Hi Nadia, for the visitor hall I want a ride-on ball: a big see-through sphere that an adult and a child sit inside and drive around the floor, staying upright while it rolls. Visitors need to see the riders from all round. We need one, one a year at the very most, and our own crew will run it and mend it, so wearing parts should be things they can order.

The driver weighs up to 80 kg, sits 965 mm high and wears a helmet 25 mm thick; leave at least 90 mm of air between it and the ball. The child weighs up to 30 kg. It has to sit level with the driver alone or with both. I'd like 8 km/h, a turn-round inside a hall 25 m wide at 4 km/h, and a stop within 8 m from full speed when somebody hits the stop button. The floor is indoors, level, dry and swept. The ball must go through our 2.3 m square door and weigh no more than 520 kg empty, because of the trolley. Anything the crew takes off by hand to let people in stays under 25 kg. Electrics are 48 V and 1,700 W rated, like our other rides.

Aim for €80,000 in parts and outside work. A prototype builder will make it. Their biggest oven takes nothing over 2.1 m square, and there are two fitters to put it together.

The designer's answer:

The riders stay upright only if they and whatever carries them have their common centre of mass below the centre of the ball, and the ball turns round them. So I'm designing a pendulum: a cart with its mass low, which climbs the inside of the shell and rolls it by its weight. Laden, I estimate the cart at 390 kg and the pendulum at 126 kg m.

**Seats and the size of the ball**

I first try the seats side by side. With the riders 270 mm off the middle, 80 kg against 30 kg gives 50 × 0.27 = 13.5 kg m of permanent lean, and 21.6 with the driver alone. That would eat most of any steering I can build. In tandem the riders sit on the centreline, so the child goes in front and the driver looks over.

A 2,000 mm ball passes the door. The driver's head decides the rear seat. The band's inside is 988 from the centre. His bucket seat sinks to 760 above the floor, which puts the head's centre 630 above the ball's and 434 behind it, or 765 away. With 120 for head and helmet, 988 - 765 - 120 = 103 mm remains. A flat cushion level with the seat's 830 mm ends would lift him 70 and lose most of that.

**Carrying the cart without an axle**

A through axle would cross just above the driver's thighs, 240 mm over his cushion. Stub axles at the poles would load the very sides that must open. Tyres straight on the acrylic would scuff it and load it at single points. So the cart runs on two ring rails, 795 in running radius, each held to the shell by 20 studs.

Two hemispheres are out: a 2 m rim plus a 100 mm clamping edge all round doesn't fit the 2.1 m oven. I split the shell into a load-bearing band 1,110 wide and two lift-off doors 1,664 across. The band is 12 mm cast acrylic in four equal segments, so one forming tool makes them all; the price aim decides that. They are cemented in scarfs six walls long and annealed. The doors carry only themselves, so they are 6 mm and weigh about 20 kg each with their latches. At 12 mm they would pass 38 kg and break the hand-lifting limit.

The rails are extruded aluminium channels, rolled to radius in eight lengths. Their splices are turned away from the band's scarfs, so no two joints coincide. Each stud cap has a sleeve that bottoms on the rail, and the M10 screw clamps metal to metal. The acrylic floats between a cellular pad and a rubber washer.

**Driving and stopping**

Four bought hub motors with 230 mm solid tyres stand 360 fore and aft of the centre. Tyre and rail reduce 795 / 115 = 6.9 to 1, so I need no gearbox. At 183 rpm the ball turns at 26.5 rpm and does 10 km/h. Geared motors with separate wheels and bearings would add parts to buy and fit.

Rated torque is 12 N m a wheel, or 4 × 12 × 6.9 = 332 N m on the shell, which holds the cart 16 degrees up the rails. Ordinary driving needs about 7 N m.

Locked wheels would carry the riders round with the shell. The spring brakes therefore slip at 16 N m, and the drivers' 12 A limit allows the same. That gives 442 N at the floor. Ball and riders act as about 705 kg, so from 2.78 m/s the stop takes 0.5 × 705 × 2.78² / 442 = 6.2 m; I expect 6.4 with the cart's swing. The cart swings to perhaps 35 degrees first, so both seats have four-point harnesses.

At each corner one acetal roller faces the tread's edge and another runs behind the tread. They stand 2 and 1 mm clear, and eccentric sleeves set them over 5 mm, because rolled rails and a welded frame won't be exact. The rollers are bought, moulded on a ball bearing whose 15 mm bore fits the sleeves: turned ones would be eight wearing parts that the crew can't order.

**Steering and trim**

Driving left and right wheels at different speeds only scrubs the tyres, since both rails belong to one shell. The ball has to lean. At 6 degrees it runs on a radius of 1 / tan 6 = 9.5 m. At rest that takes 126 × tan 6 = 13.2 kg m, or 207 mm of a 64 kg steel weight; rolling takes more. I give it 400 mm each way. More moment is no use: the stud caps meet the floor at about 12 degrees under load, and the whole stroke already leans the resting ball 11.5. The console makes the right side heavy, so the weight's balance point is 110 to the left.

A second weight of 57 kg trims the cart fore and aft. The child adds 30 × 365 mm, which it answers by moving 192 mm of its 410.

Each weight rides on two profile rails and is moved by a 16 × 5 ball screw and a 100 W servo. At 90% efficiency, 0.32 N m gives 2π × 0.32 / 0.005 × 0.9 = 360 N. The steering weight pulls 64 × 9.81 × sin 11.5 = 125 N at full lean. At 200 mm/s the screw turns at 2,400 rpm of the servo's 3,000. A tube between the left outriggers carries the steering bed's far end: 630 N in the middle of 390 mm is 61 N m, or 8 MPa in a 40 × 40 × 5 section.

**Frame, console and wiring**

The frame is welded from that same aluminium tube under a 5 mm deck, and is drilled after welding with the deck as template. The same tubes and deck in steel would add about 83 kg to some 465 and break the mass limit. Flat parts are laser-cut, wheel cheeks and seat brackets are also bent, and screw blocks and saddles are milled. The rail's slanted section needs an extrusion die of its own, but small odd shapes, such as the latch pads, are sintered nylon and need no mould. The console and tail are sawn slotted profile with cube connectors and mostly screwed panels, which two fitters can build and reopen.

Battery, drivers and computer all ride on the cart, so no cable crosses to the shell. Motor cables drop through two deck grommets and run along the frame. The stop button, a tilt switch and a radio stop lie in series with the contactor's coil. The servos stay live 6 s longer, so the ball as drawn, which stops in 5.3 s, is steered until it stands. The tread, covers and releases still to come make that 5.3 × 780 / 705 = 5.9 s, only just within the 6, so they need a relay with a longer delay.

**Getting in, and putting it together**

Four over-centre latches hold each door. The crew reaches them through 195 mm hand holes. An arm put through one while the ball rolls would be carried against the deck, so they need covers that stay shut for the ride; whether two riders then get enough air has to be tested. An unlatched door drops into the necks of its guide pins and hangs there until it is lifted off.

The band and rails are built first. The cart, 1,554 long with the trim weight fully forward, goes in sideways through the 1,590 opening of a rail and is lowered onto the treads. Tail and nose would make it about 1,690 long, so they follow inside, after the roller arms and before the seats and doors.

**Check against the brief**

- Riders of 80 and 30 kg: the seats are laid out for them; to be load-tested.
- Seen from all round: met by band and doors of clear acrylic, though rails, console and cowl hide parts of the riders; how clear the tread stays in use has to be tried.
- Air between helmet and ball: met, 103 mm.
- Level with one rider or two: not shown yet. About 40 mm of trim travel is left with the 80 kg driver alone, and sitting 57 × 40 / 80 = 29 mm further back uses it up. The balance has to be tested, and the trim weight made heavier if it falls short. A 30 kg child needs a driver of about 50 kg or more, which the buyer has yet to be asked about.
- 8 km/h: met on motor speed, 10 km/h; to be tested.
- Turn within 25 m at 4 km/h: met on paper, about 21 m over the ball; to be tested. At 10 km/h the radius grows to about 23 m, or 25 with the tread, covers and releases, and the control board slows the ball for tighter curves.
- Stop within 8 m: 6.4 m estimated, or about 7.1 with the tread, covers and releases, whose 40 kg also turn and so act as about 75; to be tested.
- Door: met by the ball alone, 2.0 m upright, and 2.05 m measured slantwise over the stud caps. The tread makes it 2.02 m upright, which leaves 0.28 m for the trolley, whose height I must ask.
- 520 kg: open until it's weighed. The data sheet carries my tally of about 465 kg. About 30 for the tread and up to 10 for the covers and releases bring it to 505, so I plan the lifting with 520.
- Hand-lifted parts under 25 kg: open; a door is about 20 kg as drawn, which leaves under 5 for its covers and release, and the finished door has to be weighed.
- 48 V and 1,700 W: met as rated: 4 × 350 + 2 × 100 W, plus about 70 W of 12 V loads. Peaks go higher for seconds.
- Wearing parts to order: partly met. Hub motors with their tyres, guide rollers, bearings, rubber and latches are bought. The tread must be cut from stock sheet.
- Oven of 2.1 m: met, the cemented ring is 2.0 m across.
- One ball, two fitters: served by the screwed console and the bench-built cart, but open: the cart goes in at well over 200 kg, and a hoist that reaches into the ring has to be worked out.
- €80,000: open, not costed; it needs quotes before release. The shared segment tool, bought motors and slotted profile serve it.

There are weak spots, and two of them can't stay. Standing on the floor, the bare acrylic carries about 23 MPa by estimate, against some 10 it can bear for good, so the ball must park on stands, which aren't drawn yet, and be checked for crazing. With riders inside that isn't enough: the band needs a soft, clear polyurethane tread to spread the load, about 560 mm wide, 8 thick and 30 kg, proved with its glue on a loaded, rolling ring. A wall 6 mm thicker would add 50 kg and still leave 23 × (12 / 18)² = 10.2 MPa at best. Riders can't let themselves out, since one latch of each door always lies under the deck. Each door therefore needs latches that open clear of the deck, and one release for them all at its middle, where driver and crew find it wherever the ball stops; reaching it past the console and lifting the door off from inside have to be tried. A latch lever that stops about 50 degrees from plumb meets the deck's edge, and the crew must roll the ball on a little. Empty and unpowered, the cart settles about 12 degrees off level, so the trim weight must run back as the driver gets out. If the steering servo fails at full lock, the caps may tap the floor. Their clearance has to be worked out with the tread on, and the caps made lower if they still touch. Some panel strips, 8 mm in 8.2 slots, may need fitting by hand.

**Nobody rides in this ball yet**

The model that follows still has the bare band, the separate latches and the open hand holes. All three hold up its release.

design.py (build123d, millimetres) builds the pieces and their assembly, and ends with product, the parts list, where each made piece names the folder of its shop programs. Its other words: bodies: what moves as one, the first standing still; joins: how the copies of a body hold; joints: a tree, each at 0 in the pose drawn; couples: gears, screws, belts and cables; followers: pushed along until they touch; rolls: how it runs on the floor; cables: drawn only; order: each copy with the way it comes from, and how far; show: about six seconds of the product at work; along: threaded on before the wire is fixed; seat: steadied by a rider; carries: the load of its use; yearly: how many are made in a year; spec: the ratings, loads, sizes and flows of such a product; drives: what moves each axis; tools: tool points with their payload. Part 1 of 4:

FILE: design.py
"""Two-seat spherical ride-on vehicle: a cart that runs on two ring rails inside a clear ball. Sizes are in the cart's own frame, nose to -y."""

import math
from collections import defaultdict
from functools import cache

from build123d import *


# Shell. Angles round it count from the top toward the nose.
SHELL_R = 1000
BAND_WALL, DOOR_WALL = 12, 6  # the doors carry only themselves, and come off by hand
SEAM_X = 555  # where the doors part from the band
SEAM_GAP, CEMENT = 0.2, 0.15  # room for the trimming at the doors, and for the cement in the scarfs
SEGMENTS, SCARF_SLOPE, SCARF_TIP = 4, 6, 1  # a scarf is 6 walls long and ends 1 thick; cement fills the nick at its tip
STUDS, FIRST_STUD, STUD_LATITUDE = 20, 11.5, 26.5
STUD_HOLE, STUD_WASHER_T, CAP_SLEEVE = 22, 3, 15  # the rubber washer is 4 thick when free
CAP_D, CAP_H, CAP_SEAT, CAP_POCKET, CAP_BORE = 28, 22, 12, 17, 10.5
HAND_HOLE, HAND_LATITUDE = 195, 51
VENT_HOLE, VENT_LATITUDE, VENTS, FIRST_VENT = 60, 78, 3, 45
LATCHES, FIRST_LATCH = 4, 15.5
LATCH_LATITUDE, LATCH_OPEN, BAIL_OPEN = 34, 90, 120
LATCH_PLANE, BACKER_PLANE = 984, 1002  # from the shell's centre
LATCH_SHEET, LATCH_PIVOT, LATCH_PIN, LEVER_W, HANDLE_W = 3, (24, 11), 5, 30, 36
BAIL_EYE, BAIL_NOSE, BAIL_H, BAIL_WIRE, BAIL_W = 36, -24, 9, 4, 38  # it pulls 2 under the lever's pivot, 12 degrees past centre, and so holds the lever shut
BAIL_GIVE = 0.25  # the hook is drawn sprung this far toward the door, as it stands when the lever passes centre
BAIL_BOSS, BAIL_NUT, BAIL_TAIL = (8, 7.5), (7, 5), 12  # cross pin ends, M4 lock nuts and threaded legs, which set the draw over 2 each way
BASE_SCREWS = [(x, y) for x in (20, 48) for y in (-25, 25)]
KEEPER_SCREWS = [(x, y) for x in (-40, -20) for y in (-21, 21)]
DOOR_PIN_R, DOOR_PIN_TURN, DOOR_PIN_SHANK = 800, 3.2, (5, 15)
DOOR_PIN = [(3, 26), (8, 17), (8, 15.5), (5, 13), (5, 7.5), (8, 5), (8, 0)]  # diameter and height: point, head, neck and root
PIN_LUG_T, SLOT_LUG_T, LUG_W, PIN_SLOT = 7, 5, 24, (14, 9)  # the slots run radially, so a door may grow 3 in radius and stay centred

# Ring rails: a channel, open toward the cart
TREAD_R, RAIL_IN, RAIL_OUT = 795, 415, 472
TREAD_T, WEB_T, BACK_T, PAD_T, KEY_HOLE = 7, 6, 10, 3, 10  # the pad is 4 thick when free
RAIL_ARC = 89.95
FIRST_SPLICE = {-1: 38.5, 1: 2.5}
SPLICE_T, SPLICE_W, SPLICE_R, SPLICE_ARC, SPLICE_SCREWS = 10, 44, 828, 12, (-4.5, -2, 2, 4.5)

# Wheels and guide rollers
TYRE_D, TYRE_W, RIM_D = 230, 52, 150
WHEEL_X, AXLE_Y = 443, 360
AXLE_D, AXLE_FLATS, AXLE_SHOULDER, AXLE_END = 14, 10, 37, 67
CHEEK_FRONT, CHEEK_REAR, CHEEK_FLANGE, CHEEK_BOLTS = 50, 165, 42, (-30, 145)
TORQUE_ARM_T, TORQUE_ARM_L = 6, 85
BRACKET_T, BRACKET_BEND, BRACKET_BOLT = 4, 5, 29  # all bent brackets; the bolt stands this far from the back
ROLLER_D, ROLLER_W, ROLLER_LIP, LIP_BORE = 50, 16, 3, 28  # bought, moulded on a bearing 6002
SIDE_GAP, KEEPER_GAP = 2, 1  # unloaded; the frame's sag takes up to 1.2 of the first, and the eccentrics set both
SLEEVE_GROOVE, SHAFT_GROOVE = (14.3, 1.1), (9.6, 1.1)  # for circlips DIN 471 15 and DIN 471 10
KEEPER_ANGLE, SIDE_ROLLER_ANGLE = 50, 44.5
ARM_T, ARM_SCREWS = 20, (-9, 9)
COLLAR_D, COLLAR_L, SLEEVE_BORE, ECCENTRIC = 19, 21.5, 6.4, 2.5  # each roller can be set over 5, for rolled rails and a welded frame
B6000, B6001, B6002, WASHER_M5, WASHER_M6 = (10, 26, 8), (12, 28, 8), (15, 32, 9), (5.3, 10, 1), (6.4, 12, 1.6)  # bore, outside, width

# Frame and deck
FRAME_TOP, TUBE, TUBE_WALL = 560, 40, 5
SPINE_X, SPINE_FRONT, SPINE_REAR = 190, -780, 740
CROSS_Y = (35, 260, 550, 720)
CORNER_Y = 550
LONG_RIGGER_Y, LONG_RIGGER_END = (-170, 260), 740  # the tyres run 10 clear of outriggers and wheel plates
MID_RIGGER_Y, SHORT_RIGGER_END = -460, 570
BEARER_X = 495  # a tube between the left long outriggers carries the steering slide's far end
WHEEL_PLATE_T, WHEEL_PLATE_W = 12, 210
BAY_SCREWS = [(x, y) for x in (485, 555) for y in (-105, -35, 35)]  # two rows tie deck and wing to each wheel plate
CRUSH_SLEEVE = (9, 14, TUBE - TUBE_WALL)  # keeps an M8 bolt from crushing a spine
CABLE_WAY_X, CABLE_WAY_D, FAN_LEAD_D = 130, 20, 12
DECK_T, DECK_R, DECK_HALF, WING_X = 5, 828, 625, 520  # rails and latches pass its edge by a finger's gap of 25, EN ISO 13854
FOOTWELL_X, FOOTWELL_FRONT = 380, -755  # floor, cowl and two clear guards close the footwell against rails, rollers and trim weight
GUARD_T, GUARD_BEND, GUARD_SCREW_Y = 6, 6, (-720, -610, -500)
GUARD_OUTLINE = [(-742, 592), (-806, 713), (-806, 760), (-560, 760), (-470, 600)]
LEVER_SENSOR, LEVER_SENSOR_AT, LEVER_SENSOR_HOLES = (31, 20, 11), (598, 540), 25.4  # under each wing, looking back at the passing levers
GROMMET_HOLE, GROMMETS = 30, ((-245, 220), (-140, 220))
WHEEL_CABLE_X, CLIP_H = 290, 14
CLIPS_ALONG = [(CABLE_WAY_X, y) for y in (-680, -450, -200)] + [(WHEEL_CABLE_X, 20)]
CLIPS_ACROSS = [(450, GROMMETS[0][1])]
STRIP_END_X, STRIP_W, LED_PITCH = 385, 10, 50

# Weight slides: x runs from the free end to the motor, z down from the bed's back
TRIM_TRAVEL, STEER_Y = 410, 35
STEER_BALANCE, STEER_STROKE = 110, 400  # the ball is upright with the weight this far left
TRIM_SPEED, STEER_SPEED = 200, 200  # mm a second; from lock to lock takes nearly one period of the ball's rocking, and so hardly starts it
BED_T, BED_W, BED_BOLT_Y = 8, 116, 34
GUIDE_Y, GUIDE_START, GUIDE_END, GUIDE_PITCH, GUIDE_SEAT, GUIDE_H, CARRIAGE_HOLES = 48, 20, 10, 60, 9.7, 28, 26  # profile rail 15
SCREW_Z, SCREW_LEAD, NUT_D, NUT_PCD, NUT_FLANGE = 30, 5, 28, 38, 10  # ball screw 16 x 5
BLOCK_W, BLOCK_H, BLOCK_SCREW = 60, 43, 23
END_BLOCK_T, END_SEAT, END_BEARING_AT, FIXED_BLOCK_T, MOTOR_BLOCK_T, BLOCK_BORE = 16, 13, 4, 22, 12, 22
RETAINER_T, RETAINER_HOLES, SCREW_SPACER, BEARING_NUT_H = 3, 28, (12.1, 16.5, 7), 6
FIXED_SEAT = 15.6  # the bearing pair stands proud of its block, so the retainer clamps its outer rings
SERVO_PILOT, SERVO_PCD, SERVO_FLANGE, SERVO_L, SERVO_SOCKET = 30, 46, 5, 120, (30, 0, 100)  # 40 mm servo flange
COUPLING_L, COUPLING_SCREWS = 30, [(8.2, 3, 5), (8.2, 3, 25)]
BUFFER_Y, SENSOR, SENSOR_AT = 21, (24, 9, 8), 22
SADDLE_HOME, SADDLE_L, SADDLE_W, SADDLE_T, SADDLE_SINK = 65, 64, 180, 20, 4.4
FIXED_BLOCK_AT, MOTOR_AT = 124, 210  # beyond the travel
PLATES, PLATE_T, WEIGHT_BOLTS = 5, 20, (36, 156)
TRIM_W, TRIM_REAR, TRIM_R, TRIM_STEP = 460, 125, 810, (20, 6, 15)
STEER_L, STEER_W, STEER_STEP = 490, 186, 30

# Console, pedestal and tail: slotted profile 30 between cube connectors
BAR, CUBE_WALL, END_THREAD = 30, 3, 20
OUTER_X, INNER_X, LEFT_X = -620, -360, 230
CONSOLE_Y = (45, 395)
LEVELS = (580, 710, 810, 910)
FAN_RAIL_Z = 700
PANEL_T, PANEL_GAP, PANEL_SCREW = 4, 0.5, 12
KICK_PANEL_T, KICK_TONGUE, GLAND_D = 8, 8.5, 20
PANEL_BAR_T, PANEL_BAR_W, PANEL_BAR_TONGUE = 8, 26, 5
LID_T, LID_SCREW_Y = 4, (110, 330)
FAN_Y, FAN_SIZE, FAN_T, FAN_HOLES, FAN_BORE = (120, 220, 320), 80, 25, 71.5, 76
TAIL_X, TAIL_Y, TAIL_FLOOR_T, TAIL_BOLT_Y = 195, (645, 805), 2, (680, 720)
BATTERY, BATTERY_SCREWS, BATTERY_LEAD_X, BATTERY_LEAD_Z = (354, 124, 125), (260, 80), 130, 65
PLINTH, PLINTH_Y = (190, 330, 36), 240
STICK_PLATE, STICK_PLATE_SCREWS, STICK_Y, STICK_BASE, STICK_SCREWS = (120, 250, 4), (96, 220), 190, 64, 52
SCREEN, SCREEN_AT, SCREEN_FOOT_X = (190, 104, 20), (-537, 15, 1068), -494
SCREEN_ARM_T, SCREEN_FOOT_SCREW, SCREEN_SCREW = 4, 34, 19
STOP_AT, STOP_HOLE, STOP_BLOCK, STOP_DEPTH = (38, 25), 22.3, 15, 37  # on the stick plate, by the driver's hand; IEC 60947-5-1 panel hole

# Nose: slotted profile 20
SMALL_BAR, LAMP_W, LAMP_POST, LAMP_Y = 20, 420, 76, -820
LAMP_POST_X = (-200, -72, 72, 200)
NOSE_RAIL_X, NOSE_RAIL_L, NOSE_SCREW_Y, PROFILE_CAP_T = 180, 180, (-740, -660), 3
RING_LAMP = (44, 72, 6)
BEZEL_T, BEZEL_TONGUE, LAMP_SEAT, LAMP_LEAD = 6, 4.8, 12, 29
CAMERA, CAMERA_SCREWS = (116, 68, 22), [(-52, 28, 0), (52, -28, 0)]  # behind the dark middle window
COWL_LEAN, STRUT_TOP, STRUT_END, STRUT_BOLTS, COWL_SPACER = 28, 85, 12, (-45, 65), 10
COWL_W, COWL_T, COWL_ARCH_R, COWL_CROWN, COWL_FOOT = 776, 5.8, 780, 140, -105  # sheet 6, thinned by the forming
COWL_RIM_ANGLE, COWL_RIM_DEPTH, COWL_RIM_R = 35, 26, 20

# Seats: y = 0 at the backrest's face, z = 0 under the pan
FRONT_SEAT, REAR_SEAT = (0, -215, 715), (0, 460, 740)  # a driver who sits 965 high keeps over 100 from the band, also in a helmet
FRONT_CUSHION, REAR_CUSHION = 115, 90
LOW_SEAT, HIGH_SEAT = (0, 0, FRONT_CUSHION, False), (6, 90, REAR_CUSHION, True)  # recline, added height of the shoulders, top of the cushion's ends, dished
PAN_W, PAN_FRONT, PAN_REAR, PAN_T, PAN_SCREW_Y = 416, -370, 70, 30, (-300, -40)
DISH_T, DISH_ROWS = 3, [(-5, 280, -250, -40), (PAN_T, 370, -340, 5)]  # the driver's pan is dished; floor and mouth: height, width, front, rear
FRONT_FOOT_Y = (-500, -270)
BACK_FOOT_W = 260  # the hard back stands on the pan
BACK_THICK, SLOT_X, SLOT_Z, LAP_X, BUCKLE_RISE = 75, 150, 595, 165, 115
STRAP_SLOT, SLOT_TURN, SLOT_RIM, SLOT_RIM_PROUD = (126, 50, 15), 42, 9, 2
# rows: place along the loft, half width, bolster height, half width of the flat middle, thickness
BACK_ROWS = [(60, 222, 25, 150, 75), (130, 238, 70, 148, 75), (200, 246, 98, 142, 75), (270, 246, 102, 138, 75), (340, 240, 88, 136, 75), (400, 233, 66, 136, 75),
             (455, 234, 52, 138, 75), (505, 250, 62, 140, 75), (550, 264, 76, 140, 75), (590, 264, 76, 138, 75)]
LOW_BACK_TOP = [(625, 242, 60, 128, 75), (655, 208, 42, 114, 75), (682, 174, 28, 98, 74), (704, 146, 18, 84, 70), (717, 126, 8, 72, 62)]
HIGH_BACK_TOP = [(625, 240, 60, 126, 75), (655, 202, 42, 108, 75), (685, 156, 28, 86, 75), (720, 122, 22, 66, 75), (760, 110, 22, 58, 75), (800, 104, 22, 54, 74), (836, 94, 18, 48, 70), (862, 72, 8, 36, 62)]
CUSHION_ROWS = [(-40, 214, 20, 150, 105), (20, 232, 42, 150, 105), (90, 244, 56, 150, 105), (160, 250, 60, 152, 105), (230, 250, 56, 154, 105), (295, 246, 46, 156, 105),
                (350, 238, 34, 156, 105), (395, 228, 22, 154, 102), (422, 216, 14, 148, 92), (435, 200, 8, 138, 72)]
BUCKET_SINK = (0, 45, 68, 70, 62, 45, 25, 8, 0, 0)  # row by row, how far the driver's cushion sinks into the dish between its bolsters

# Electrics on the deck, under the pedestal
UNIT_FLANGE, SOCKET_H = 4, 6
SOCKETS = {"Wheel driver": 4, "Servo driver": 5, "Brake chopper": 1, "Bus block": 8, "Contactor": 3, "Fuse": 4, "Converter": 3, "Radio": 1, "Computer": 4, "Delay relay": 4, "Tilt switch": 1}
DRIVER, CHOPPER, BUS_BLOCK, CONTACTOR, FUSE = (110, 60, 35), (110, 50, 55), (110, 80, 30), (50, 44, 50), (60, 44, 28)
CONVERTER, RADIO, COMPUTER, RELAY, TILT_SWITCH = (74, 74, 32), (50, 30, 15), (120, 110, 45), (70, 44, 36), (50, 30, 20)
WHEEL_DRIVERS_AT = [(-440, 140), (-440, 300), (-368, 140), (-368, 300)]
SERVO_DRIVERS_AT = [(-296, 140), (-296, 300)]
CHOPPER_AT, BUS_AT, CONTACTOR_AT, FUSE_AT = (-565, 170), (-125, 325), (-20, 325), (70, 325)
CONVERTER_AT, RADIO_AT, COMPUTER_AT, BOARD_AT, RELAY_AT, TILT_SWITCH_AT = (130, 225), (130, 110), (-490, 290), (0, 140), (-130, 130), (10, 240)
BOARD, BOARD_HOLES, BOARD_SPACER = (110, 80, 1.6), (100, 70), 8
BOARD_PLUGS = {"supply": (-36, 34), "fans": (-23, 34), "stop": (-10, 34), "tilt": (4, 34), "coil": (16, 34), "radio": (28, 34), "can": (39, -7), "stick": (-20, -34),
               "computer": (-3, -34), "lamps": (15, -34), "strips": (33, -34), "doors": (36, -18)}

# Sizes worked out from the above
BAND_IN, DOOR_IN = SHELL_R - BAND_WALL, SHELL_R - DOOR_WALL
RAIL_BACK = BAND_IN - PAD_T
STUD_TURNS = [360 / STUDS * k for k in range(-2, 3)]
STUD_SEAT = math.sqrt(SHELL_R**2 - STUD_HOLE**2 / 4)
CAP_SLEEVE_L = STUD_SEAT + STUD_WASHER_T - RAIL_BACK
SCARF_HALF, SCARF_END = SCARF_SLOPE * BAND_WALL / 2, SCARF_SLOPE * (BAND_WALL / 2 - SCARF_TIP)
WHEEL_ANGLE = math.degrees(math.asin(AXLE_Y / (TREAD_R - TYRE_D / 2)))
AXLE_Z = SHELL_R - AXLE_Y / math.tan(math.radians(WHEEL_ANGLE))
FRAME_LOW, DECK_TOP = FRAME_TOP - TUBE, FRAME_TOP + DECK_T
SPINE_IN, SPINE_OUT = SPINE_X - TUBE / 2, SPINE_X + TUBE / 2
CHEEK_H = FRAME_TOP - WHEEL_PLATE_T - AXLE_Z
ARM_X = RAIL_IN - SIDE_GAP - ROLLER_D / 2
KEEPER_R = TREAD_R + TREAD_T + KEEPER_GAP + ROLLER_D / 2
SIDE_SEAT_R = TREAD_R - COLLAR_L
STEER_HOME, STEER_TRAVEL = SADDLE_HOME + STEER_BALANCE + STEER_STROKE, 2 * STEER_STROKE
SADDLE_TOP = BED_T + GUIDE_H
SEAT_BOLT_X = PAN_W / 2 + BRACKET_T - BRACKET_BOLT
CONSOLE_MID_X, PEDESTAL_MID_X, CONSOLE_MID_Y = (OUTER_X + INNER_X) / 2, (OUTER_X + LEFT_X) / 2, sum(CONSOLE_Y) / 2
END_RAIL, LONG_RAIL, SIDE_RAIL = INNER_X - OUTER_X - BAR, LEFT_X - OUTER_X - BAR, CONSOLE_Y[1] - CONSOLE_Y[0] - BAR
LOW_TIER, TIER = LEVELS[1] - LEVELS[0] - BAR, LEVELS[2] - LEVELS[1] - BAR
FAN_TIER, OUTER_TIER = FAN_RAIL_Z - LEVELS[0] - BAR, LEVELS[2] - FAN_RAIL_Z - BAR
TAIL_RAIL, TAIL_SIDE, TAIL_MID_Y = 2 * TAIL_X - BAR, TAIL_Y[1] - TAIL_Y[0] - BAR, sum(TAIL_Y) / 2
PEDESTAL_TOP, CONSOLE_TOP = LEVELS[1] + BAR / 2 + LID_T, LEVELS[3] + BAR / 2 + LID_T
LAMP_LOW = DECK_TOP + SMALL_BAR / 2
LAMP_HIGH = LAMP_LOW + SMALL_BAR + LAMP_POST
LAMP_X, LAMP_Z = (LAMP_POST_X[2] + LAMP_POST_X[3]) / 2, (LAMP_LOW + LAMP_HIGH) / 2
STRUT_FOOT = (LAMP_HIGH - LAMP_LOW) / math.cos(math.radians(COWL_LEAN))
STRUT_FOOT_Y = LAMP_Y + STRUT_FOOT * math.sin(math.radians(COWL_LEAN))
RIGGER_Y = (-CORNER_Y, MID_RIGGER_Y, *LONG_RIGGER_Y, CORNER_Y)
DECK_SCREWS = [(SPINE_X + 10, y) for y in (-700, -600, -100, 150, 340, 480, 600)] + [(WING_X - 25, y) for y in RIGGER_Y]
WING_SCREWS = [(WING_X + 28, y) for y in RIGGER_Y] + [(LONG_RIGGER_END - 25, y) for y in LONG_RIGGER_Y]
GUARD_SCREWS = [(FOOTWELL_X - BRACKET_BOLT, y) for y in GUARD_SCREW_Y]
LEVER_SENSOR_SCREWS = [(LEVER_SENSOR_AT[0] + dx, LEVER_SENSOR_AT[1]) for dx in (-LEVER_SENSOR_HOLES / 2, LEVER_SENSOR_HOLES / 2)]
TRIM_BED_BOLTS, STEER_BED_BOLTS = (40, 200, 360, 500), [STEER_HOME - x for x in (BEARER_X, SPINE_X, -SPINE_X)]
SPINE_BOLTS = [(SEAT_BOLT_X, y) for y in FRONT_FOOT_Y] + [(TAIL_X, y) for y in TAIL_BOLT_Y]
CLIP_Z = FRAME_TOP - CLIP_H
TAIL_LOW = FRAME_TOP + TAIL_FLOOR_T + BAR / 2
SEAT_PLATE_BOLTS = [(x, y) for x in (INNER_X + 45, -SEAT_BOLT_X, SEAT_BOLT_X) for y in CONSOLE_Y]

X, Y, Z = Vector(1, 0, 0), Vector(0, 1, 0), Vector(0, 0, 1)
SIDES = (-1, 1)
CUT = Mode.SUBTRACT
PITCH = {3: 0.5, 4: 0.7, 5: 0.8, 6: 1, 8: 1.25, 10: 1.5, GLAND_D: 1.5}
HOLE_TABLE = []  # every drilled hole, as a drawing's hole table lists it


# ---------------------------------------------------------------- features


def sin(angle):
    return math.sin(math.radians(angle))


def cos(angle):
    return math.cos(math.radians(angle))


def at(point, way=Z, x=None):
    return Plane(origin=point, x_dir=x, z_dir=way).location


def corners(dx, dy, z=0):
    return [(i * dx / 2, j * dy / 2, z) for i in SIDES for j in SIDES]


def on_circle(pcd, z=0):
    return corners(pcd * cos(45), pcd * cos(45), z)


def block(x0, x1, y0, y1, z0, z1, mode=Mode.ADD):
    with Locations(((x0 + x1) / 2, (y0 + y1) / 2, (z0 + z1) / 2)):
        Box(abs(x1 - x0), abs(y1 - y0), abs(z1 - z0), mode=mode)


def rod(d, length, spots=((0, 0, 0),), way=Z, mode=Mode.ADD):
    with Locations(*[at(spot, way) for spot in spots]):
        Cylinder(d / 2, length, align=(Align.CENTER, Align.CENTER, Align.MIN), mode=mode)


def drill(d, depth, spots, way=-Z, kind="through"):
    """Holes from the spots on a face: "through", or "flat" for a counterbore."""
    rod(d, depth + (2 if kind == "through" else 1), [Vector(spot) - way for spot in spots], way, CUT)
    HOLE_TABLE.extend(dict(at=Vector(spot), way=way, d=d, depth=depth, kind=kind) for spot in spots)


def tap(d, depth, spots, way=-Z, kind="tapped"):
    """Metric threads: "tapped" through, "blind" with the tap drill run on four pitches, or "core" in a profile's bore."""
    rod(d, depth + (2 if kind == "tapped" else 1), [Vector(spot) - way for spot in spots], way, CUT)
    if kind == "blind":
        core, deep = round(d - PITCH[d] + 0.01, 1), depth + 4 * PITCH[d]
        rod(core, deep, spots, way, CUT)
        with Locations(*[at(Vector(spot) + way * deep, way) for spot in spots]):
            Cone(core / 2, 0, 0.3 * core, align=(Align.CENTER, Align.CENTER, Align.MIN), mode=CUT)
    HOLE_TABLE.extend(dict(at=Vector(spot), way=way, d=d, depth=depth, kind=kind) for spot in spots)


def turned(*points):
    """A solid about z from its half section (r, z)."""
    with BuildPart() as part:
        with BuildSketch(Plane.XZ):
            Polygon(*points, align=None)
        revolve(axis=Axis.Z)
    return part.part


def ring(bore, outside, width, z=0):
    return turned((bore / 2, z), (outside / 2, z), (outside / 2, z + width), (bore / 2, z + width))


# ---------------------------------------------------------------- shell


def radial(latitude, turn):
    """The way out from the shell's centre, with the rolling axis along z."""
    return Vector(cos(latitude) * cos(turn), cos(latitude) * sin(turn), sin(latitude))


# A latch's seat: x toward the door's crown, z toward the shell's centre
LATCH_SEAT = at(radial(LATCH_LATITUDE, 0) * LATCH_PLANE, -radial(LATCH_LATITUDE, 0), radial(LATCH_LATITUDE + 90, 0))


def round_shell(side, angle):
    """A frame at the shell's centre: z out through the door on that side, x outward at that angle."""
    return at((0, 0, 0), X * side, (0, -sin(angle), cos(angle)))


def spot_in(frame, *point):
    return (frame * Pos(*point)).position


def way_in(frame, way):
    return spot_in(frame, way) - frame.position


def latch_holes(seat, screws):
    drill(4.5, BACKER_PLANE - LATCH_PLANE, [spot_in(seat, x, y, LATCH_PLANE - BACKER_PLANE) for x, y in screws], way_in(seat, Z))


def dome(r, above, wall=None):
    """What lies of a ball above a height, from four quarters."""
    with BuildPart() as quarter:
        Sphere(r, rotation=(0, 90, 0))
        if wall:
            Sphere(r - wall, rotation=(0, 90, 0), mode=CUT)
        block(0, 2 * r, 0, 2 * r, above, 2 * r, Mode.INTERSECT)
    with BuildPart() as whole:
        with PolarLocations(0, 4, 45):
            add(quarter.part)
    return whole.part


def scarf_line(end):
    """Where a scarf leaves the band's inside and its outside, as (radius, distance from the seam's plane)."""
    return [Vector(math.sqrt(r**2 - SCARF_HALF**2) + end * CEMENT / 2, side * SCARF_HALF) for r, side in zip((BAND_IN, SHELL_R), SIDES)]


def scarf_waste(end):
    """What a scarf takes off: the front end (-1) lies under the next segment, the rear end (1) over it."""
    inner, outer = scarf_line(end)
    tip, heel = [(inner + outer) / 2 + (outer - inner) * (end * y / SCARF_HALF / 2) for y in (SCARF_END, -2 * SCARF_HALF)]
    near, far = (0, 2 * SHELL_R)[::end]
    with BuildPart() as waste:
        with BuildSketch():
            Polygon(tip, heel, (near, heel.Y), (near, end * 2 * SHELL_R), (far, end * 2 * SHELL_R), (far, tip.Y), align=None)
        revolve(axis=Axis.Y)
    return Rot(-end * 180 / SEGMENTS, 0, 0) * waste.part


def make_band_segment():
    wastes = [scarf_waste(end) for end in SIDES]
    with BuildPart() as band:
        Sphere(SHELL_R, rotation=(0, 90, 0))
        Sphere(BAND_IN, rotation=(0, 90, 0), mode=CUT)
        block(SEAM_GAP - SEAM_X, SEAM_X - SEAM_GAP, -SHELL_R, SHELL_R, SHELL_R / 2, 2 * SHELL_R, Mode.INTERSECT)
        for waste in wastes:
            add(waste, mode=CUT)
        for side in SIDES:
            for turn in STUD_TURNS:
                out = way_in(round_shell(side, turn), radial(STUD_LATITUDE, 0))
                drill(STUD_HOLE, BAND_WALL, [out * SHELL_R], -out)
            latch_holes(round_shell(side, FIRST_LATCH - FIRST_STUD) * LATCH_SEAT, KEEPER_SCREWS)
    return band.part


def make_door():
    with BuildPart() as door:
        add(dome(SHELL_R, SEAM_X, DOOR_WALL))
        for k in range(LATCHES):
            out = radial(HAND_LATITUDE, 360 / LATCHES * k)
            rod(HAND_HOLE, 4 * DOOR_WALL, [out * (SHELL_R + 1)], -out, CUT)
            latch_holes(Rot(0, 0, 360 / LATCHES * k) * LATCH_SEAT, BASE_SCREWS)
        for k in range(VENTS):
            out = radial(VENT_LATITUDE, FIRST_VENT + 360 / VENTS * k)
            drill(VENT_HOLE, 2 * DOOR_WALL, [out * SHELL_R], -out)
    return door.part


def rail_back(z, distance=RAIL_BACK):
    """The point (r, z) of a cone that lies square to the studs."""
    return (distance - z * sin(STUD_LATITUDE)) / cos(STUD_LATITUDE), z


RAIL_SECTION = [(TREAD_R, RAIL_OUT), (TREAD_R, RAIL_IN), (TREAD_R + TREAD_T, RAIL_IN), (TREAD_R + TREAD_T, RAIL_OUT - WEB_T), rail_back(RAIL_OUT - WEB_T, RAIL_BACK - BACK_T),
                rail_back(RAIL_IN, RAIL_BACK - BACK_T), rail_back(RAIL_IN), rail_back(RAIL_OUT)]


def make_rail_segment():
    with BuildPart() as rail:
        with BuildSketch(Plane.XZ.rotated((0, 0, -RAIL_ARC / 2))):
            Polygon(*RAIL_SECTION, align=None)
        revolve(axis=Axis.Z, revolution_arc=RAIL_ARC)
        for turn in STUD_TURNS:
            out = radial(STUD_LATITUDE, turn)
            tap(10, BACK_T, [out * RAIL_BACK], -out)
        drill(9, WEB_T, [radial(0, turn - math.copysign(180 / SEGMENTS, turn)) * SPLICE_R + Z * RAIL_OUT for turn in SPLICE_SCREWS])
        drill(KEY_HOLE, WEB_T, [X * KEEPER_R + Z * RAIL_OUT])  # a hex key reaches a keeper roller's screw through it
    return rail.part


def make_rail_pad():
    with BuildPart() as pad:
        with BuildSketch(Plane.XZ.rotated((0, 0, -RAIL_ARC / 2))):
            Polygon(rail_back(RAIL_IN), rail_back(RAIL_IN + 1, BAND_IN), rail_back(RAIL_OUT + 1, BAND_IN), rail_back(RAIL_OUT), align=None)
        revolve(axis=Axis.Z, revolution_arc=RAIL_ARC)
        for turn in STUD_TURNS:
            rod(BUSH_BORE, 3 * PAD_T, [radial(STUD_LATITUDE, turn) * (RAIL_BACK - PAD_T)], radial(STUD_LATITUDE, turn), CUT)
    return pad.part


def make_splice_plate():
    with BuildPart() as plate:
        with BuildSketch(Plane.XZ.rotated((0, 0, -SPLICE_ARC / 2))):
            with Locations((SPLICE_R, SPLICE_T / 2)):
                Rectangle(SPLICE_W, SPLICE_T)
        revolve(axis=Axis.Z, revolution_arc=SPLICE_ARC)
        fillet(plate.edges().filter_by(Axis.Z), 3)
        tap(8, SPLICE_T, [radial(0, turn) * SPLICE_R + Z * SPLICE_T for turn in SPLICE_SCREWS])
    return plate.part


def make_stud_cap():
    with BuildPart() as cap:
        rod(CAP_D, CAP_H)
        chamfer(cap.edges().sort_by(Axis.Z)[-1], 1)
        rod(CAP_SLEEVE, CAP_SLEEVE_L, way=-Z)  # the sleeve bottoms on the rail, so the screw's force passes the acrylic by
        chamfer(cap.edges().sort_by(Axis.Z)[0], 0.3)
        Hole(CAP_BORE / 2)
        rod(CAP_POCKET, CAP_H, [(0, 0, CAP_SEAT)], mode=CUT)
    return cap.part


BUSH_D, BUSH_BORE, BUSH_L = STUD_HOLE - 0.2, CAP_SLEEVE + 3, BAND_WALL  # it lies between pad and washer; the wide bore lets the acrylic grow across the stud with heat


def make_stud_bush():
    with BuildPart() as bush:
        rod(BUSH_D, BUSH_L, way=-Z)
        chamfer(bush.edges().sort_by(Axis.Z)[0], 0.5)
        Hole(BUSH_BORE / 2)
    return bush.part


def make_stud_washer():
    """It gives as the acrylic grows along the stud with heat, and takes up the formed wall's scatter."""
    return ring(CAP_SLEEVE, CAP_D, STUD_WASHER_T)


# A door pin's place in its latch's seat: z out through the door, x away from the rolling axis
PIN_SEAT = LATCH_SEAT.inverse() * Rot(0, 0, DOOR_PIN_TURN) * Pos(DOOR_PIN_R, 0, SEAM_X - SEAM_GAP)


def latch_pad(way, inside_r, screws, lug_t):
    """A flat seat on the shell's inside, on the band's (-1) or the door's (1) side of the seam, with a lug for the door's pin."""
    reach, half, start = max(abs(x) for x, _ in screws) + 7, screws[-1][1] + 6, 0.4 * (way > 0)
    with BuildPart() as pad:
        block(-reach, reach, -half, half, -12, 0)
        block(-22, 22, 0, PIN_SEAT.position.Y + LUG_W / 2 + 2, -12, 0)
        with BuildSketch(Plane(PIN_SEAT)):
            with Locations((10 if way > 0 else 15, 0)):
                RectangleRounded(42, LUG_W, 6)
            if way > 0:
                SlotOverall(*PIN_SLOT, mode=CUT)
            else:
                Circle(DOOR_PIN_SHANK[0] / 2 + 0.25, mode=CUT)
        extrude(amount=way * lug_t)
        with Locations((0, 0, LATCH_PLANE)):
            Sphere(inside_r, rotation=(0, -90, 0), mode=Mode.INTERSECT)
        split(bisect_by=Plane(PIN_SEAT).offset(start), keep=Keep.TOP if way > 0 else Keep.BOTTOM)
        rod(4.5, 20, [(x, y, 1) for x, y in screws], -Z, CUT)
    return pad.part


def make_latch_pad():
    return latch_pad(1, DOOR_IN, BASE_SCREWS, SLOT_LUG_T)


def make_keeper_pad():
    return latch_pad(-1, BAND_IN, KEEPER_SCREWS, PIN_LUG_T)


def backer(screws):
    """Spreads the load of four nuts on the shell's outside."""
    (x0, y0), (x1, y1) = screws[0], screws[-1]
    with BuildPart() as plate:
        with BuildSketch(Plane.XY.offset(LATCH_PLANE - BACKER_PLANE)):
            with Locations(((x0 + x1) / 2, 0)):
                RectangleRounded(x1 - x0 + 13, y1 - y0 + 13, 4)
            with Locations(*screws):
                Circle(4.5 / 2, mode=CUT)
        extrude(amount=6)
        with Locations((0, 0, LATCH_PLANE)):
            Sphere(SHELL_R, rotation=(0, -90, 0), mode=CUT)
    return plate.part


def make_latch_backer():
    return backer(BASE_SCREWS)


def make_keeper_backer():
    return backer(KEEPER_SCREWS)


def latch_plate(screws):
    (x0, y0), (x1, y1) = screws[0], screws[-1]
    with BuildPart() as plate:
        block(x0 - 6, x1 + 6, y0 - 6, y1 + 6, 0, LATCH_SHEET)
        fillet(plate.edges().filter_by(Axis.Z), 4)
        rod(4.5, LATCH_SHEET, screws, mode=CUT)
    return plate.part


def make_latch_base():
    x, z = LATCH_PIVOT
    with BuildPart() as base:
        add(latch_plate(BASE_SCREWS))
        with BuildSketch(Plane.XZ):  # the knuckle between the lever's cheeks
            with Locations(LATCH_PIVOT):
                Circle(LATCH_PIN)
                Rectangle(2 * LATCH_PIN, z, align=(Align.CENTER, Align.MAX))
        extrude(amount=LEVER_W / 2 - LATCH_SHEET - 0.1, both=True)
        rod(LATCH_PIN, LEVER_W, [(x, -LEVER_W / 2, z)], Y)
    return base.part


def make_latch_keeper():
    with BuildPart() as keeper:
        add(latch_plate(KEEPER_SCREWS))
        with BuildSketch(Plane.XZ) as hook:  # the bail slides along its ledge into the throat
            ledge, top = BAIL_H - BAIL_WIRE / 2, BAIL_H + BAIL_WIRE / 2 + 4
            Polygon((BAIL_NOSE - 16, 0), (BAIL_NOSE + 10, 0), (BAIL_NOSE + 6, top), (BAIL_NOSE - 3, top), (BAIL_NOSE - 3, ledge), (BAIL_NOSE - 16, ledge), align=None)
            fillet(hook.vertices().group_by(Axis.Y)[-1].sort_by(Axis.X)[-1], 5)
            with Locations((BAIL_NOSE + BAIL_WIRE / 2 + BAIL_GIVE, ledge)):
                RectangleRounded(3 * BAIL_WIRE, BAIL_WIRE + 1, 1.5, align=(Align.MAX, Align.MIN), mode=CUT)
        extrude(amount=8, both=True)
    return keeper.part


def make_latch_lever():
    x, z = LATCH_PIVOT
    heel = x - (z - LATCH_SHEET)
    with BuildPart() as lever:
        with BuildSketch(Plane.XZ):  # shut, its foot stands on the base; open, its heel does
            with Locations(LATCH_PIVOT):
                Circle(6)
            Polygon((x, z - 6), (42, z - 6), (44, LATCH_SHEET), (52, LATCH_SHEET), (64, z + 3), (64, z + 6), (heel, z + 6), (heel, z + 3), (x, z), align=None)
        extrude(amount=LEVER_W / 2, both=True)
        block(heel, BAIL_EYE + 6, LATCH_SHEET - LEVER_W / 2, LEVER_W / 2 - LATCH_SHEET, 0, 2 * z, CUT)
        with BuildSketch(Plane.XZ):  # the handle
            Polygon((48, 13), (90, 15), (135, 20), (135, 24), (90, 19), (48, 17), align=None)
        extrude(amount=HANDLE_W / 2, both=True)
        rod(LATCH_PIN + 0.1, LEVER_W, [(x, -LEVER_W / 2, z)], Y, CUT)
        rod(BAIL_WIRE + 0.1, LEVER_W, [(BAIL_EYE, -LEVER_W / 2, BAIL_H)], Y, CUT)
    return lever.part


def make_latch_bail():
    """A loop of wire, whose threaded legs pass a cross pin in the lever. The rims of door and band spring as the lever goes over centre."""
    nut, (boss, boss_l) = hex_nut(BAIL_WIRE, *BAIL_NUT), BAIL_BOSS
    with BuildPart() as bail:
        with BuildLine() as loop:
            leg = [(BAIL_EYE + BAIL_TAIL, BAIL_W / 2), ((BAIL_EYE + BAIL_NOSE) / 2, BAIL_W / 2), (BAIL_NOSE, BAIL_W / 2 - 5)]
            FilletPolyline(*[(x, side * y, BAIL_H) for side in SIDES for x, y in leg[::-side]], radius=BAIL_WIRE)
        with BuildSketch(Plane(loop.wire() @ 0, z_dir=loop.wire() % 0)):
            Circle(BAIL_WIRE / 2)
        sweep(path=loop.wire())
        rod(BAIL_WIRE, BAIL_W - boss_l, [(BAIL_EYE, (boss_l - BAIL_W) / 2, BAIL_H)], Y)
        rod(boss, boss_l, [(BAIL_EYE, (side * BAIL_W - boss_l) / 2, BAIL_H) for side in SIDES], Y)
        with Locations(*[at((BAIL_EYE + boss / 2 - 1, side * BAIL_W / 2, BAIL_H), X, Z) for side in SIDES]):  # each nut sits on a flat
            add(nut)
    return bail.part


def make_door_pin():
    """Its point leads the door on. An unlatched door drops into the necks and hangs behind the heads until it is lifted off."""
    d, length = DOOR_PIN_SHANK
    with BuildPart() as pin:
        add(turned((0, 0), (0, DOOR_PIN[0][1]), *[(across / 2, z) for across, z in DOOR_PIN]))
        rod(d, length, way=-Z)
        chamfer(pin.edges().sort_by(Axis.Z)[0], 0.5)
    return pin.part


# ---------------------------------------------------------------- frame and deck


def frame_tube(start, end, way):
    """Square tube along x or y, its top at z = 0."""
    with BuildPart() as tube:
        with BuildSketch(Plane(way * start - Z * TUBE / 2, x_dir=Z, z_dir=way)):
            Rectangle(TUBE, TUBE)
            Rectangle(TUBE - 2 * TUBE_WALL, TUBE - 2 * TUBE_WALL, mode=CUT)
        extrude(amount=end - start)
    return tube.part


def spine(side):
    with BuildPart() as tube:
        add(frame_tube(SPINE_FRONT, SPINE_REAR, Y))
        tapped = [(x, y) for x, y in DECK_SCREWS if x < SPINE_OUT] + [(NOSE_RAIL_X, y) for y in NOSE_SCREW_Y]
        tap(5, TUBE_WALL, [(side * (x - SPINE_X), y, 0) for x, y in tapped])
        drill(6.6, TUBE, [(0, STEER_Y + s * BED_BOLT_Y, 0) for s in SIDES])
        drill(9, TUBE, [(side * (x - SPINE_X), y, 0) for x, y in SPINE_BOLTS])
        drill(CRUSH_SLEEVE[1] + 0.1, TUBE_WALL, [(side * (x - SPINE_X), y, -TUBE) for x, y in SPINE_BOLTS], Z)
    return tube.part


def make_right_spine():
    return spine(-1)


def make_left_spine():
    return spine(1)


def make_crush_sleeve():
    return ring(*CRUSH_SLEEVE)


def make_tube_plug():
    with BuildPart() as plug:
        inside = TUBE / 2 - TUBE_WALL
        block(-TUBE / 2, TUBE / 2, -TUBE / 2, TUBE / 2, 0, 4)
        chamfer(plug.edges().group_by(Axis.Z)[-1], 2)
        block(-inside, inside, -inside, inside, -10, 0)  # its gripping fins are drawn pressed flat
        block(2 - inside, inside - 2, 2 - inside, inside - 2, -10, 0, CUT)
    return plug.part


def make_cross_tube():
    with BuildPart() as tube:
        add(frame_tube(-SPINE_IN, SPINE_IN, X))
        drill(CABLE_WAY_D, TUBE, [(side * CABLE_WAY_X, -TUBE / 2, -TUBE / 2) for side in SIDES], Y)
    return tube.part


def outrigger(y, end):
    with BuildPart() as tube:
        add(frame_tube(SPINE_OUT, end, X))
        tap(5, TUBE_WALL, [(x, 0, 0) for x, row in DECK_SCREWS + WING_SCREWS if row == y and x > SPINE_OUT])
        if y == CORNER_Y:
            drill(6.6, TUBE, [(ARM_X, dy, 0) for dy in ARM_SCREWS])
    return tube.part


def make_long_outrigger():
    return outrigger(LONG_RIGGER_Y[0], LONG_RIGGER_END)


def make_short_outrigger():
    return outrigger(MID_RIGGER_Y, SHORT_RIGGER_END)


def make_corner_outrigger():
    return outrigger(CORNER_Y, SHORT_RIGGER_END)


def make_steer_bearer():
    with BuildPart() as tube:
        add(frame_tube(LONG_RIGGER_Y[0] + TUBE / 2, LONG_RIGGER_Y[1] - TUBE / 2, Y))
        drill(CABLE_WAY_D, TUBE, [(-TUBE / 2, GROMMETS[0][1], -TUBE / 2)], X)
        drill(6.6, TUBE, [(0, STEER_Y + s * BED_BOLT_Y, 0) for s in SIDES])
    return tube.part


WHEEL_BAYS = {-1: (MID_RIGGER_Y + LONG_RIGGER_Y[0]) / 2, 1: (LONG_RIGGER_Y[1] + CORNER_Y) / 2}
WHEEL_BOLTS = [(side * (AXLE_SHOULDER + BRACKET_BOLT), AXLE_Y - WHEEL_BAYS[1] + y, 0) for side in SIDES for y in CHEEK_BOLTS]
PLATE_SCREWS = [(x, middle + y) for middle in WHEEL_BAYS.values() for x, y in BAY_SCREWS]


def make_wheel_plate():
    with BuildPart() as plate:
        with BuildSketch():
            with Locations((SHORT_RIGGER_END - WHEEL_PLATE_W / 2 - WHEEL_X, 0)):
                RectangleRounded(WHEEL_PLATE_W, CORNER_Y - LONG_RIGGER_Y[1] - TUBE, 2)
        extrude(amount=WHEEL_PLATE_T)
        tap(8, WHEEL_PLATE_T, WHEEL_BOLTS, Z)
        tap(6, WHEEL_PLATE_T, [(x - WHEEL_X, y, 0) for x, y in BAY_SCREWS], Z)
    return plate.part


def deck_outline(grow=0):
    with BuildSketch() as outline:
        Circle(DECK_R + grow)
        Rectangle(4 * DECK_R, 2 * (DECK_HALF + grow), mode=Mode.INTERSECT)
    return outline.sketch


def both_sides(spots, z):
    return [(side * x, y, z) for side in SIDES for x, y in spots]


def make_deck():
    with BuildPart() as deck:
        with BuildSketch() as outline:
            Rectangle(2 * WING_X, 2 * DECK_HALF)
            with Locations((0, SPINE_FRONT / 2)):  # the tongue under the nose
                Rectangle(2 * SPINE_OUT, -SPINE_FRONT)
            with Locations((0, FOOTWELL_FRONT / 2)):
                Rectangle(2 * FOOTWELL_X, -FOOTWELL_FRONT)
            fillet(outline.vertices(), 3)
            with Locations(*GROMMETS):
                Circle(GROMMET_HOLE / 2, mode=CUT)
        extrude(amount=DECK_T)
        drill(5.5, DECK_T, both_sides(DECK_SCREWS + [(NOSE_RAIL_X, y) for y in NOSE_SCREW_Y], DECK_T))
        drill(6.6, DECK_T, both_sides([(BED_BOLT_Y, SPINE_FRONT + x) for x in TRIM_BED_BOLTS] + [(SPINE_X, STEER_Y + s * BED_BOLT_Y) for s in SIDES]
                                      + [(ARM_X, s * CORNER_Y + dy) for s in SIDES for dy in ARM_SCREWS] + [(x, y) for x, y in PLATE_SCREWS if x < WING_X], DECK_T))
        drill(6.6, DECK_T, [(BEARER_X, STEER_Y + s * BED_BOLT_Y, DECK_T) for s in SIDES])
        drill(9, DECK_T, both_sides([(SEAT_BOLT_X, y) for y in FRONT_FOOT_Y], DECK_T) + [(LEFT_X, y, DECK_T) for y in CONSOLE_Y])
        tap(4, DECK_T, [spot + Z * DECK_T for _, size, frame in DECK_UNITS for spot in unit_screws(size, frame) if spot.X > -WING_X])
        tap(5, DECK_T, both_sides(GUARD_SCREWS, DECK_T))
        tap(3, DECK_T, [Vector(BOARD_AT) + spot for spot in corners(*BOARD_HOLES, DECK_T)])
    return deck.part

def deck_wing(side):
    outline = deck_outline()
    with BuildPart() as wing:
        extrude(outline, DECK_T)
        block(side * WING_X, side * 2 * DECK_R, -DECK_R, DECK_R, 0, DECK_T, Mode.INTERSECT)
        drill(5.5, DECK_T, [(side * x, y, DECK_T) for x, y in WING_SCREWS])
        drill(6.6, DECK_T, [(side * x, y, DECK_T) for x, y in PLATE_SCREWS if x > WING_X])
        tap(3, DECK_T, [(side * x, y, DECK_T) for x, y in LEVER_SENSOR_SCREWS])
        if side < 0:
            drill(9, DECK_T, [(OUTER_X, y, DECK_T) for y in CONSOLE_Y])
            tap(4, DECK_T, [spot + Z * DECK_T for _, size, frame in DECK_UNITS for spot in unit_screws(size, frame) if spot.X < -WING_X])
    return wing.part


def make_right_wing():
    return deck_wing(-1)


def make_left_wing():
    return deck_wing(1)


def foot_guard(hand):
    """x along the cart, y down from the deck."""
    outline = [(hand * y, DECK_TOP - z) for y, z in GUARD_OUTLINE]
    with BuildPart() as guard:
        add(angle_bracket(outline, outline[0][0], outline[-1][0], 0, CHEEK_FLANGE, GUARD_T, GUARD_BEND))
        drill(6, GUARD_T, [(hand * y, 0, BRACKET_BOLT) for y in GUARD_SCREW_Y], -Y)
    return guard.part


def make_right_foot_guard():
    return foot_guard(-1)


def make_left_foot_guard():
    return foot_guard(1)


def make_lever_sensor():
    with BuildPart() as sensor:
        Box(*LEVER_SENSOR, align=(Align.CENTER, Align.CENTER, Align.MIN))
        rod(6, 0.5, [(side * 4, LEVER_SENSOR[1] / 2, LEVER_SENSOR[2] / 2) for side in SIDES], Y)  # lenses
        rod(3.2, LEVER_SENSOR[2], [X * side * LEVER_SENSOR_HOLES / 2 for side in SIDES], mode=CUT)
    return sensor.part


def make_led_strip():
    outside, inside = deck_outline(1.5), deck_outline()
    step = math.degrees(LED_PITCH / DECK_R)
    count = int(math.degrees(math.asin(DECK_HALF / DECK_R)) / step - 0.5)
    with BuildPart() as strip:
        extrude(outside, STRIP_W)
        extrude(inside, STRIP_W, mode=CUT)
        block(STRIP_END_X, 2 * DECK_R, -DECK_R, DECK_R, 0, STRIP_W, Mode.INTERSECT)
        with Locations(*[Rot(0, 0, step * k) * Pos(DECK_R + 2, 0, STRIP_W / 2) for k in range(-count, count + 1)]):
            Box(3, 8, 8)
        with Locations(*[(STRIP_END_X + 10 + LED_PITCH * k, side * (DECK_HALF + 2), STRIP_W / 2) for k in range(3) for side in SIDES]):
            Box(8, 3, 8)
    return strip.part


def grommet(hole, panel):
    r = hole / 2
    return turned((r - 2, -2), (r - 0.5, -2), (r + 0.04 * hole, 0), (r, 0), (r, panel), (r + 3, panel), (r + 3, panel + 2), (r - 2, panel + 2))


def make_lead_grommet():
    return grommet(CABLE_WAY_D, TUBE_WALL)


def make_fan_grommet():
    return grommet(FAN_LEAD_D, PANEL_T)


def make_deck_grommet():
    return grommet(GROMMET_HOLE, DECK_T)


def make_lid_grommet():
    return grommet(CABLE_WAY_D, LID_T)


def make_cable_clip():
    with BuildPart() as clip:
        block(-14, 14, -14, 14, 0, 2)
        rod(26, 8, [(0, -4, CLIP_H)], Y)
        rod(22, 8, [(0, -4, CLIP_H)], Y, CUT)
    return clip.part


# ---------------------------------------------------------------- wheels and guide rollers


def angle_bracket(outline, x0, x1, height, flange, thick=BRACKET_T, bend=BRACKET_BEND):
    """A web on z = 0 with a flange from x0 to x1, bent up so that its outer face lies at y = height."""
    outer = bend + thick
    with BuildPart() as bracket:
        with BuildSketch() as web:
            Polygon((x1, height - outer), (x0, height - outer), *outline, align=None)
            fillet(web.vertices().filter_by(lambda v: v.Y < height - outer - 1), 14)
        extrude(amount=thick, dir=Z)
        with BuildSketch(Plane.YZ.offset(min(x0, x1))):
            with Locations((height - outer, outer)):
                Circle(outer)
                Circle(bend, mode=CUT)
                Rectangle(outer, outer, align=(Align.MIN, Align.MAX), mode=Mode.INTERSECT)
            with Locations((height, outer)):
                Rectangle(thick, flange - outer, align=(Align.MAX, Align.MIN))
        extrude(amount=abs(x1 - x0))
    return bracket.part


def axle_hole():
    with BuildSketch() as hole:
        Circle(AXLE_D / 2 + 0.15)
        Rectangle(AXLE_FLATS + 0.2, 2 * AXLE_D, mode=Mode.INTERSECT)
    return hole.sketch


def cheek(hand):
    outline = [(-CHEEK_FRONT, CHEEK_H - 32), (-20, -22), (14, -22), (CHEEK_REAR, CHEEK_H - 32)]
    hole = axle_hole()
    with BuildPart() as part:
        add(angle_bracket([(hand * x, y) for x, y in outline], -hand * CHEEK_FRONT, hand * CHEEK_REAR, CHEEK_H, CHEEK_FLANGE))
        extrude(hole, BRACKET_T, mode=CUT)
        drill(6.6, BRACKET_T, [(0, TORQUE_ARM_L, 0)], Z)
        drill(9, BRACKET_T, [(hand * x, CHEEK_H, BRACKET_BOLT) for x in CHEEK_BOLTS], -Y)
    return part.part


def make_right_cheek():
    return cheek(-1)


def make_left_cheek():
    return cheek(1)


def make_torque_arm():
    hole = axle_hole()
    with BuildPart() as arm:
        with BuildSketch() as outline:
            Polygon((-18, -18), (18, -18), (11, TORQUE_ARM_L + 12), (-11, TORQUE_ARM_L + 12), align=None)
            fillet(outline.vertices(), 10)
        extrude(amount=TORQUE_ARM_T)
        extrude(hole, TORQUE_ARM_T, mode=CUT)
        drill(6.6, TORQUE_ARM_T, [(0, TORQUE_ARM_L, TORQUE_ARM_T)])
    return arm.part


HUB_BEARING, HUB_BEARING_Z, HUB_COILS_Z, HUB_COVER_Z = (17, 35, 10), 20, 4, -32
HUB_MAGNET_T = 2  # the rest of the rotor ring is their back iron


def make_hub_axle():
    with BuildPart() as axle:
        rod(AXLE_D, 2 * AXLE_END, [(0, 0, -AXLE_END)])
        Box(AXLE_FLATS, 2 * AXLE_D, 2 * AXLE_END, mode=Mode.INTERSECT)
        rod(HUB_BEARING[0], 2 * AXLE_SHOULDER, [(0, 0, -AXLE_SHOULDER)])
        rod(22, 2 * HUB_BEARING_Z - 0.2, [(0, 0, 0.1 - HUB_BEARING_Z)])
        rod(7.5, 5, [(0, 0, -AXLE_END)], mode=CUT)  # the cable leaves here
    return axle.part


def make_hub_stator():
    with BuildPart() as stator:
        with BuildSketch(Plane.XY.offset(HUB_COILS_Z)):
            Circle(64)
            Circle(42, mode=CUT)
            with PolarLocations(58, 27):
                Rectangle(16, 4, mode=CUT)
        extrude(amount=13, both=True)
        add(ring(22, 86, 4, HUB_COILS_Z - 2))
    return stator.part


def make_hub_brake():
    return turned((11, -18), (24, -18), (24, -28), (62, -28), (62, -10), (39, -10), (39, HUB_COILS_Z - 2), (11, HUB_COILS_Z - 2))


def make_hub_encoder():
    return ring(22, 60, 12, HUB_COILS_Z + 2)


def make_hub_magnets():
    with BuildPart() as magnets:
        with BuildSketch(Plane.XY.offset(HUB_COILS_Z)):
            Circle(70)
            Circle(65, mode=CUT)
            with PolarLocations(65, 30):
                Rectangle(2 * HUB_MAGNET_T, 1.5, mode=CUT)
        extrude(amount=13, both=True)
    return magnets.part


def make_hub_shell():
    r, w, seat = RIM_D / 2, TYRE_W / 2 - 4, HUB_BEARING[1] / 2
    return turned((70, HUB_COVER_Z), (r, HUB_COVER_Z), (r, -w - 4), (r + 5, -w - 4), (r + 5, -w), (r, -w), (r, w), (r + 5, w), (r + 5, w + 4), (70, w + 4), (66, 23), (41, 23), (38, 26),
                  (38, 34), (37, 35), (10, 35), (10, 30.5), (seat, 30.5), (seat, HUB_BEARING_Z), (70, HUB_BEARING_Z - 1))


def make_hub_cover():
    seat = HUB_BEARING[1] / 2
    with BuildPart() as cover:
        add(turned((70, HUB_COVER_Z + 3), (22, HUB_COVER_Z + 3), (22, -HUB_BEARING_Z), (seat, -HUB_BEARING_Z), (seat, -30.5), (10, -30.5), (10, -34), (24, -34), (30, HUB_COVER_Z), (70, HUB_COVER_Z)))
        rod(7, 2, [radial(0, 60 * k) * 64 + Z * HUB_COVER_Z for k in range(6)], -Z)  # its screws
    return cover.part


def make_hub_bearing():
    return ring(HUB_BEARING[0] + 0.1, *HUB_BEARING[1:])


def make_tyre():
    with BuildPart() as tyre:
        with BuildSketch(Plane.XZ) as section:
            w = TYRE_W / 2
            Polygon((RIM_D / 2, 4 - w), (RIM_D / 2 + 5, 4 - w), (RIM_D / 2 + 10, -w), (TYRE_D / 2, -w), (TYRE_D / 2, w), (RIM_D / 2 + 10, w), (RIM_D / 2 + 5, w - 4), (RIM_D / 2, w - 4), align=None)
            fillet(section.vertices().group_by(Axis.X)[-1], 16)
        revolve(axis=Axis.Z)
    return tyre.part


def from_plumb(r, angle, aside=0):
    """A point of a roller arm, whose origin lies under the middle of its outrigger."""
    return Vector(r * sin(angle) + aside * cos(angle) - CORNER_Y, SHELL_R - FRAME_LOW - r * cos(angle) + aside * sin(angle))


SIDE_ROLLER_WAY = Vector(sin(SIDE_ROLLER_ANGLE), -cos(SIDE_ROLLER_ANGLE))


def make_roller_arm():
    with BuildPart() as arm:
        with BuildSketch() as outline:
            Polygon((25, 0), (-22, 0), from_plumb(SIDE_SEAT_R - 30, SIDE_ROLLER_ANGLE, -15), from_plumb(SIDE_SEAT_R, SIDE_ROLLER_ANGLE, -15), from_plumb(SIDE_SEAT_R, SIDE_ROLLER_ANGLE, 26),
                    from_plumb(KEEPER_R + 14, KEEPER_ANGLE, -12), from_plumb(KEEPER_R + 14, KEEPER_ANGLE, 14), align=None)
            fillet(outline.vertices(), 5)
        extrude(amount=ARM_T)
        tap(6, 17, [(x, 0, ARM_T / 2) for x in ARM_SCREWS], -Y, "blind")
        tap(6, 18, [from_plumb(SIDE_SEAT_R, SIDE_ROLLER_ANGLE, ECCENTRIC) + Z * ARM_T / 2], -SIDE_ROLLER_WAY, "blind")
        tap(6, ARM_T, [from_plumb(KEEPER_R, KEEPER_ANGLE, ECCENTRIC) + Z * ARM_T])
    return arm.part


SPIGOT_D, SPIGOT_L = B6002[0], B6002[2] + 3


def make_eccentric_sleeve():
    with BuildPart() as sleeve:
        rod(COLLAR_D, COLLAR_L)
        rod(SPIGOT_D, COLLAR_L + SPIGOT_L)
        chamfer(sleeve.edges().sort_by(Axis.Z)[-1], 0.3)
        add(ring(SLEEVE_GROOVE[0], COLLAR_D, SLEEVE_GROOVE[1], COLLAR_L + B6002[2]), mode=CUT)
        drill(SLEEVE_BORE, COLLAR_L + SPIGOT_L, [(ECCENTRIC, 0, COLLAR_L + SPIGOT_L)])
        drill(4, COLLAR_D, [(-COLLAR_D / 2, 0, 9)], X)  # a pin spanner turns it
    return sleeve.part


def make_guide_roller():
    with BuildPart() as roller:
        rod(ROLLER_D, ROLLER_W)
        chamfer(roller.edges().sort_by(Axis.Z)[-1], 1)
        rod(LIP_BORE, ROLLER_W, mode=CUT)
        rod(B6002[1], B6002[2], [(0, 0, ROLLER_LIP)], mode=CUT)
    return roller.part


def circlip(groove, band, lug):
    """Sprung into its groove. Band and lugs reach outward from it, or inward if negative."""
    r, width = groove[0] / 2, abs(lug)
    with BuildPart() as clip:
        with BuildSketch():
            Circle(max(r, r + band))
            Circle(min(r, r + band), mode=CUT)
            Rectangle(2 * r, width, align=(Align.MIN, Align.CENTER), mode=CUT)
            with Locations(*[(math.sqrt((r + lug / 2) ** 2 - width**2), side * width) for side in SIDES]):
                Circle(0.48 * width)
                Circle(0.22 * width, mode=CUT)
        extrude(amount=groove[1] - 0.1)
    return clip.part


def make_sleeve_circlip():
    return circlip(SLEEVE_GROOVE, 2.2, 3.6)


def make_shaft_circlip():
    return circlip(SHAFT_GROOVE, 1.8, 3.3)


def make_6000_inner_ring():
    return ring(B6000[0], B6000[0] + 5.1, B6000[2])


def make_6000_outer_ring():
    return ring(B6000[0] + 5.2, *B6000[1:])


def make_6001_inner_ring():
    return ring(B6001[0], B6001[0] + 5.1, B6001[2])


def make_6001_outer_ring():
    return ring(B6001[0] + 5.2, *B6001[1:])


def make_6002_inner_ring():
    return ring(B6002[0], B6002[0] + 5.4, B6002[2])


def make_6002_outer_ring():
    return ring(B6002[0] + 5.5, *B6002[1:])


# ---------------------------------------------------------------- weight slides


def guide_length(travel):
    return travel + 2 * (SADDLE_HOME - GUIDE_START)


def guide_holes(travel):
    count = int((guide_length(travel) - 2 * GUIDE_END) // GUIDE_PITCH)
    return [GUIDE_START + GUIDE_END + GUIDE_PITCH * k for k in range(count + 1)]


def block_places(travel):
    """Where the end block, the fixed block and the motor block begin, and their thicknesses."""
    return [(0, END_BLOCK_T), (travel + FIXED_BLOCK_AT, FIXED_BLOCK_T), (travel + MOTOR_AT - MOTOR_BLOCK_T, MOTOR_BLOCK_T)]


def sensor_places(travel):
    """A carriage's steel body comes over a sensor, 2.3 above it, 2 past the travel's end and 5 before the buffers."""
    return SADDLE_HOME - SENSOR_AT, SADDLE_HOME + travel + SENSOR_AT
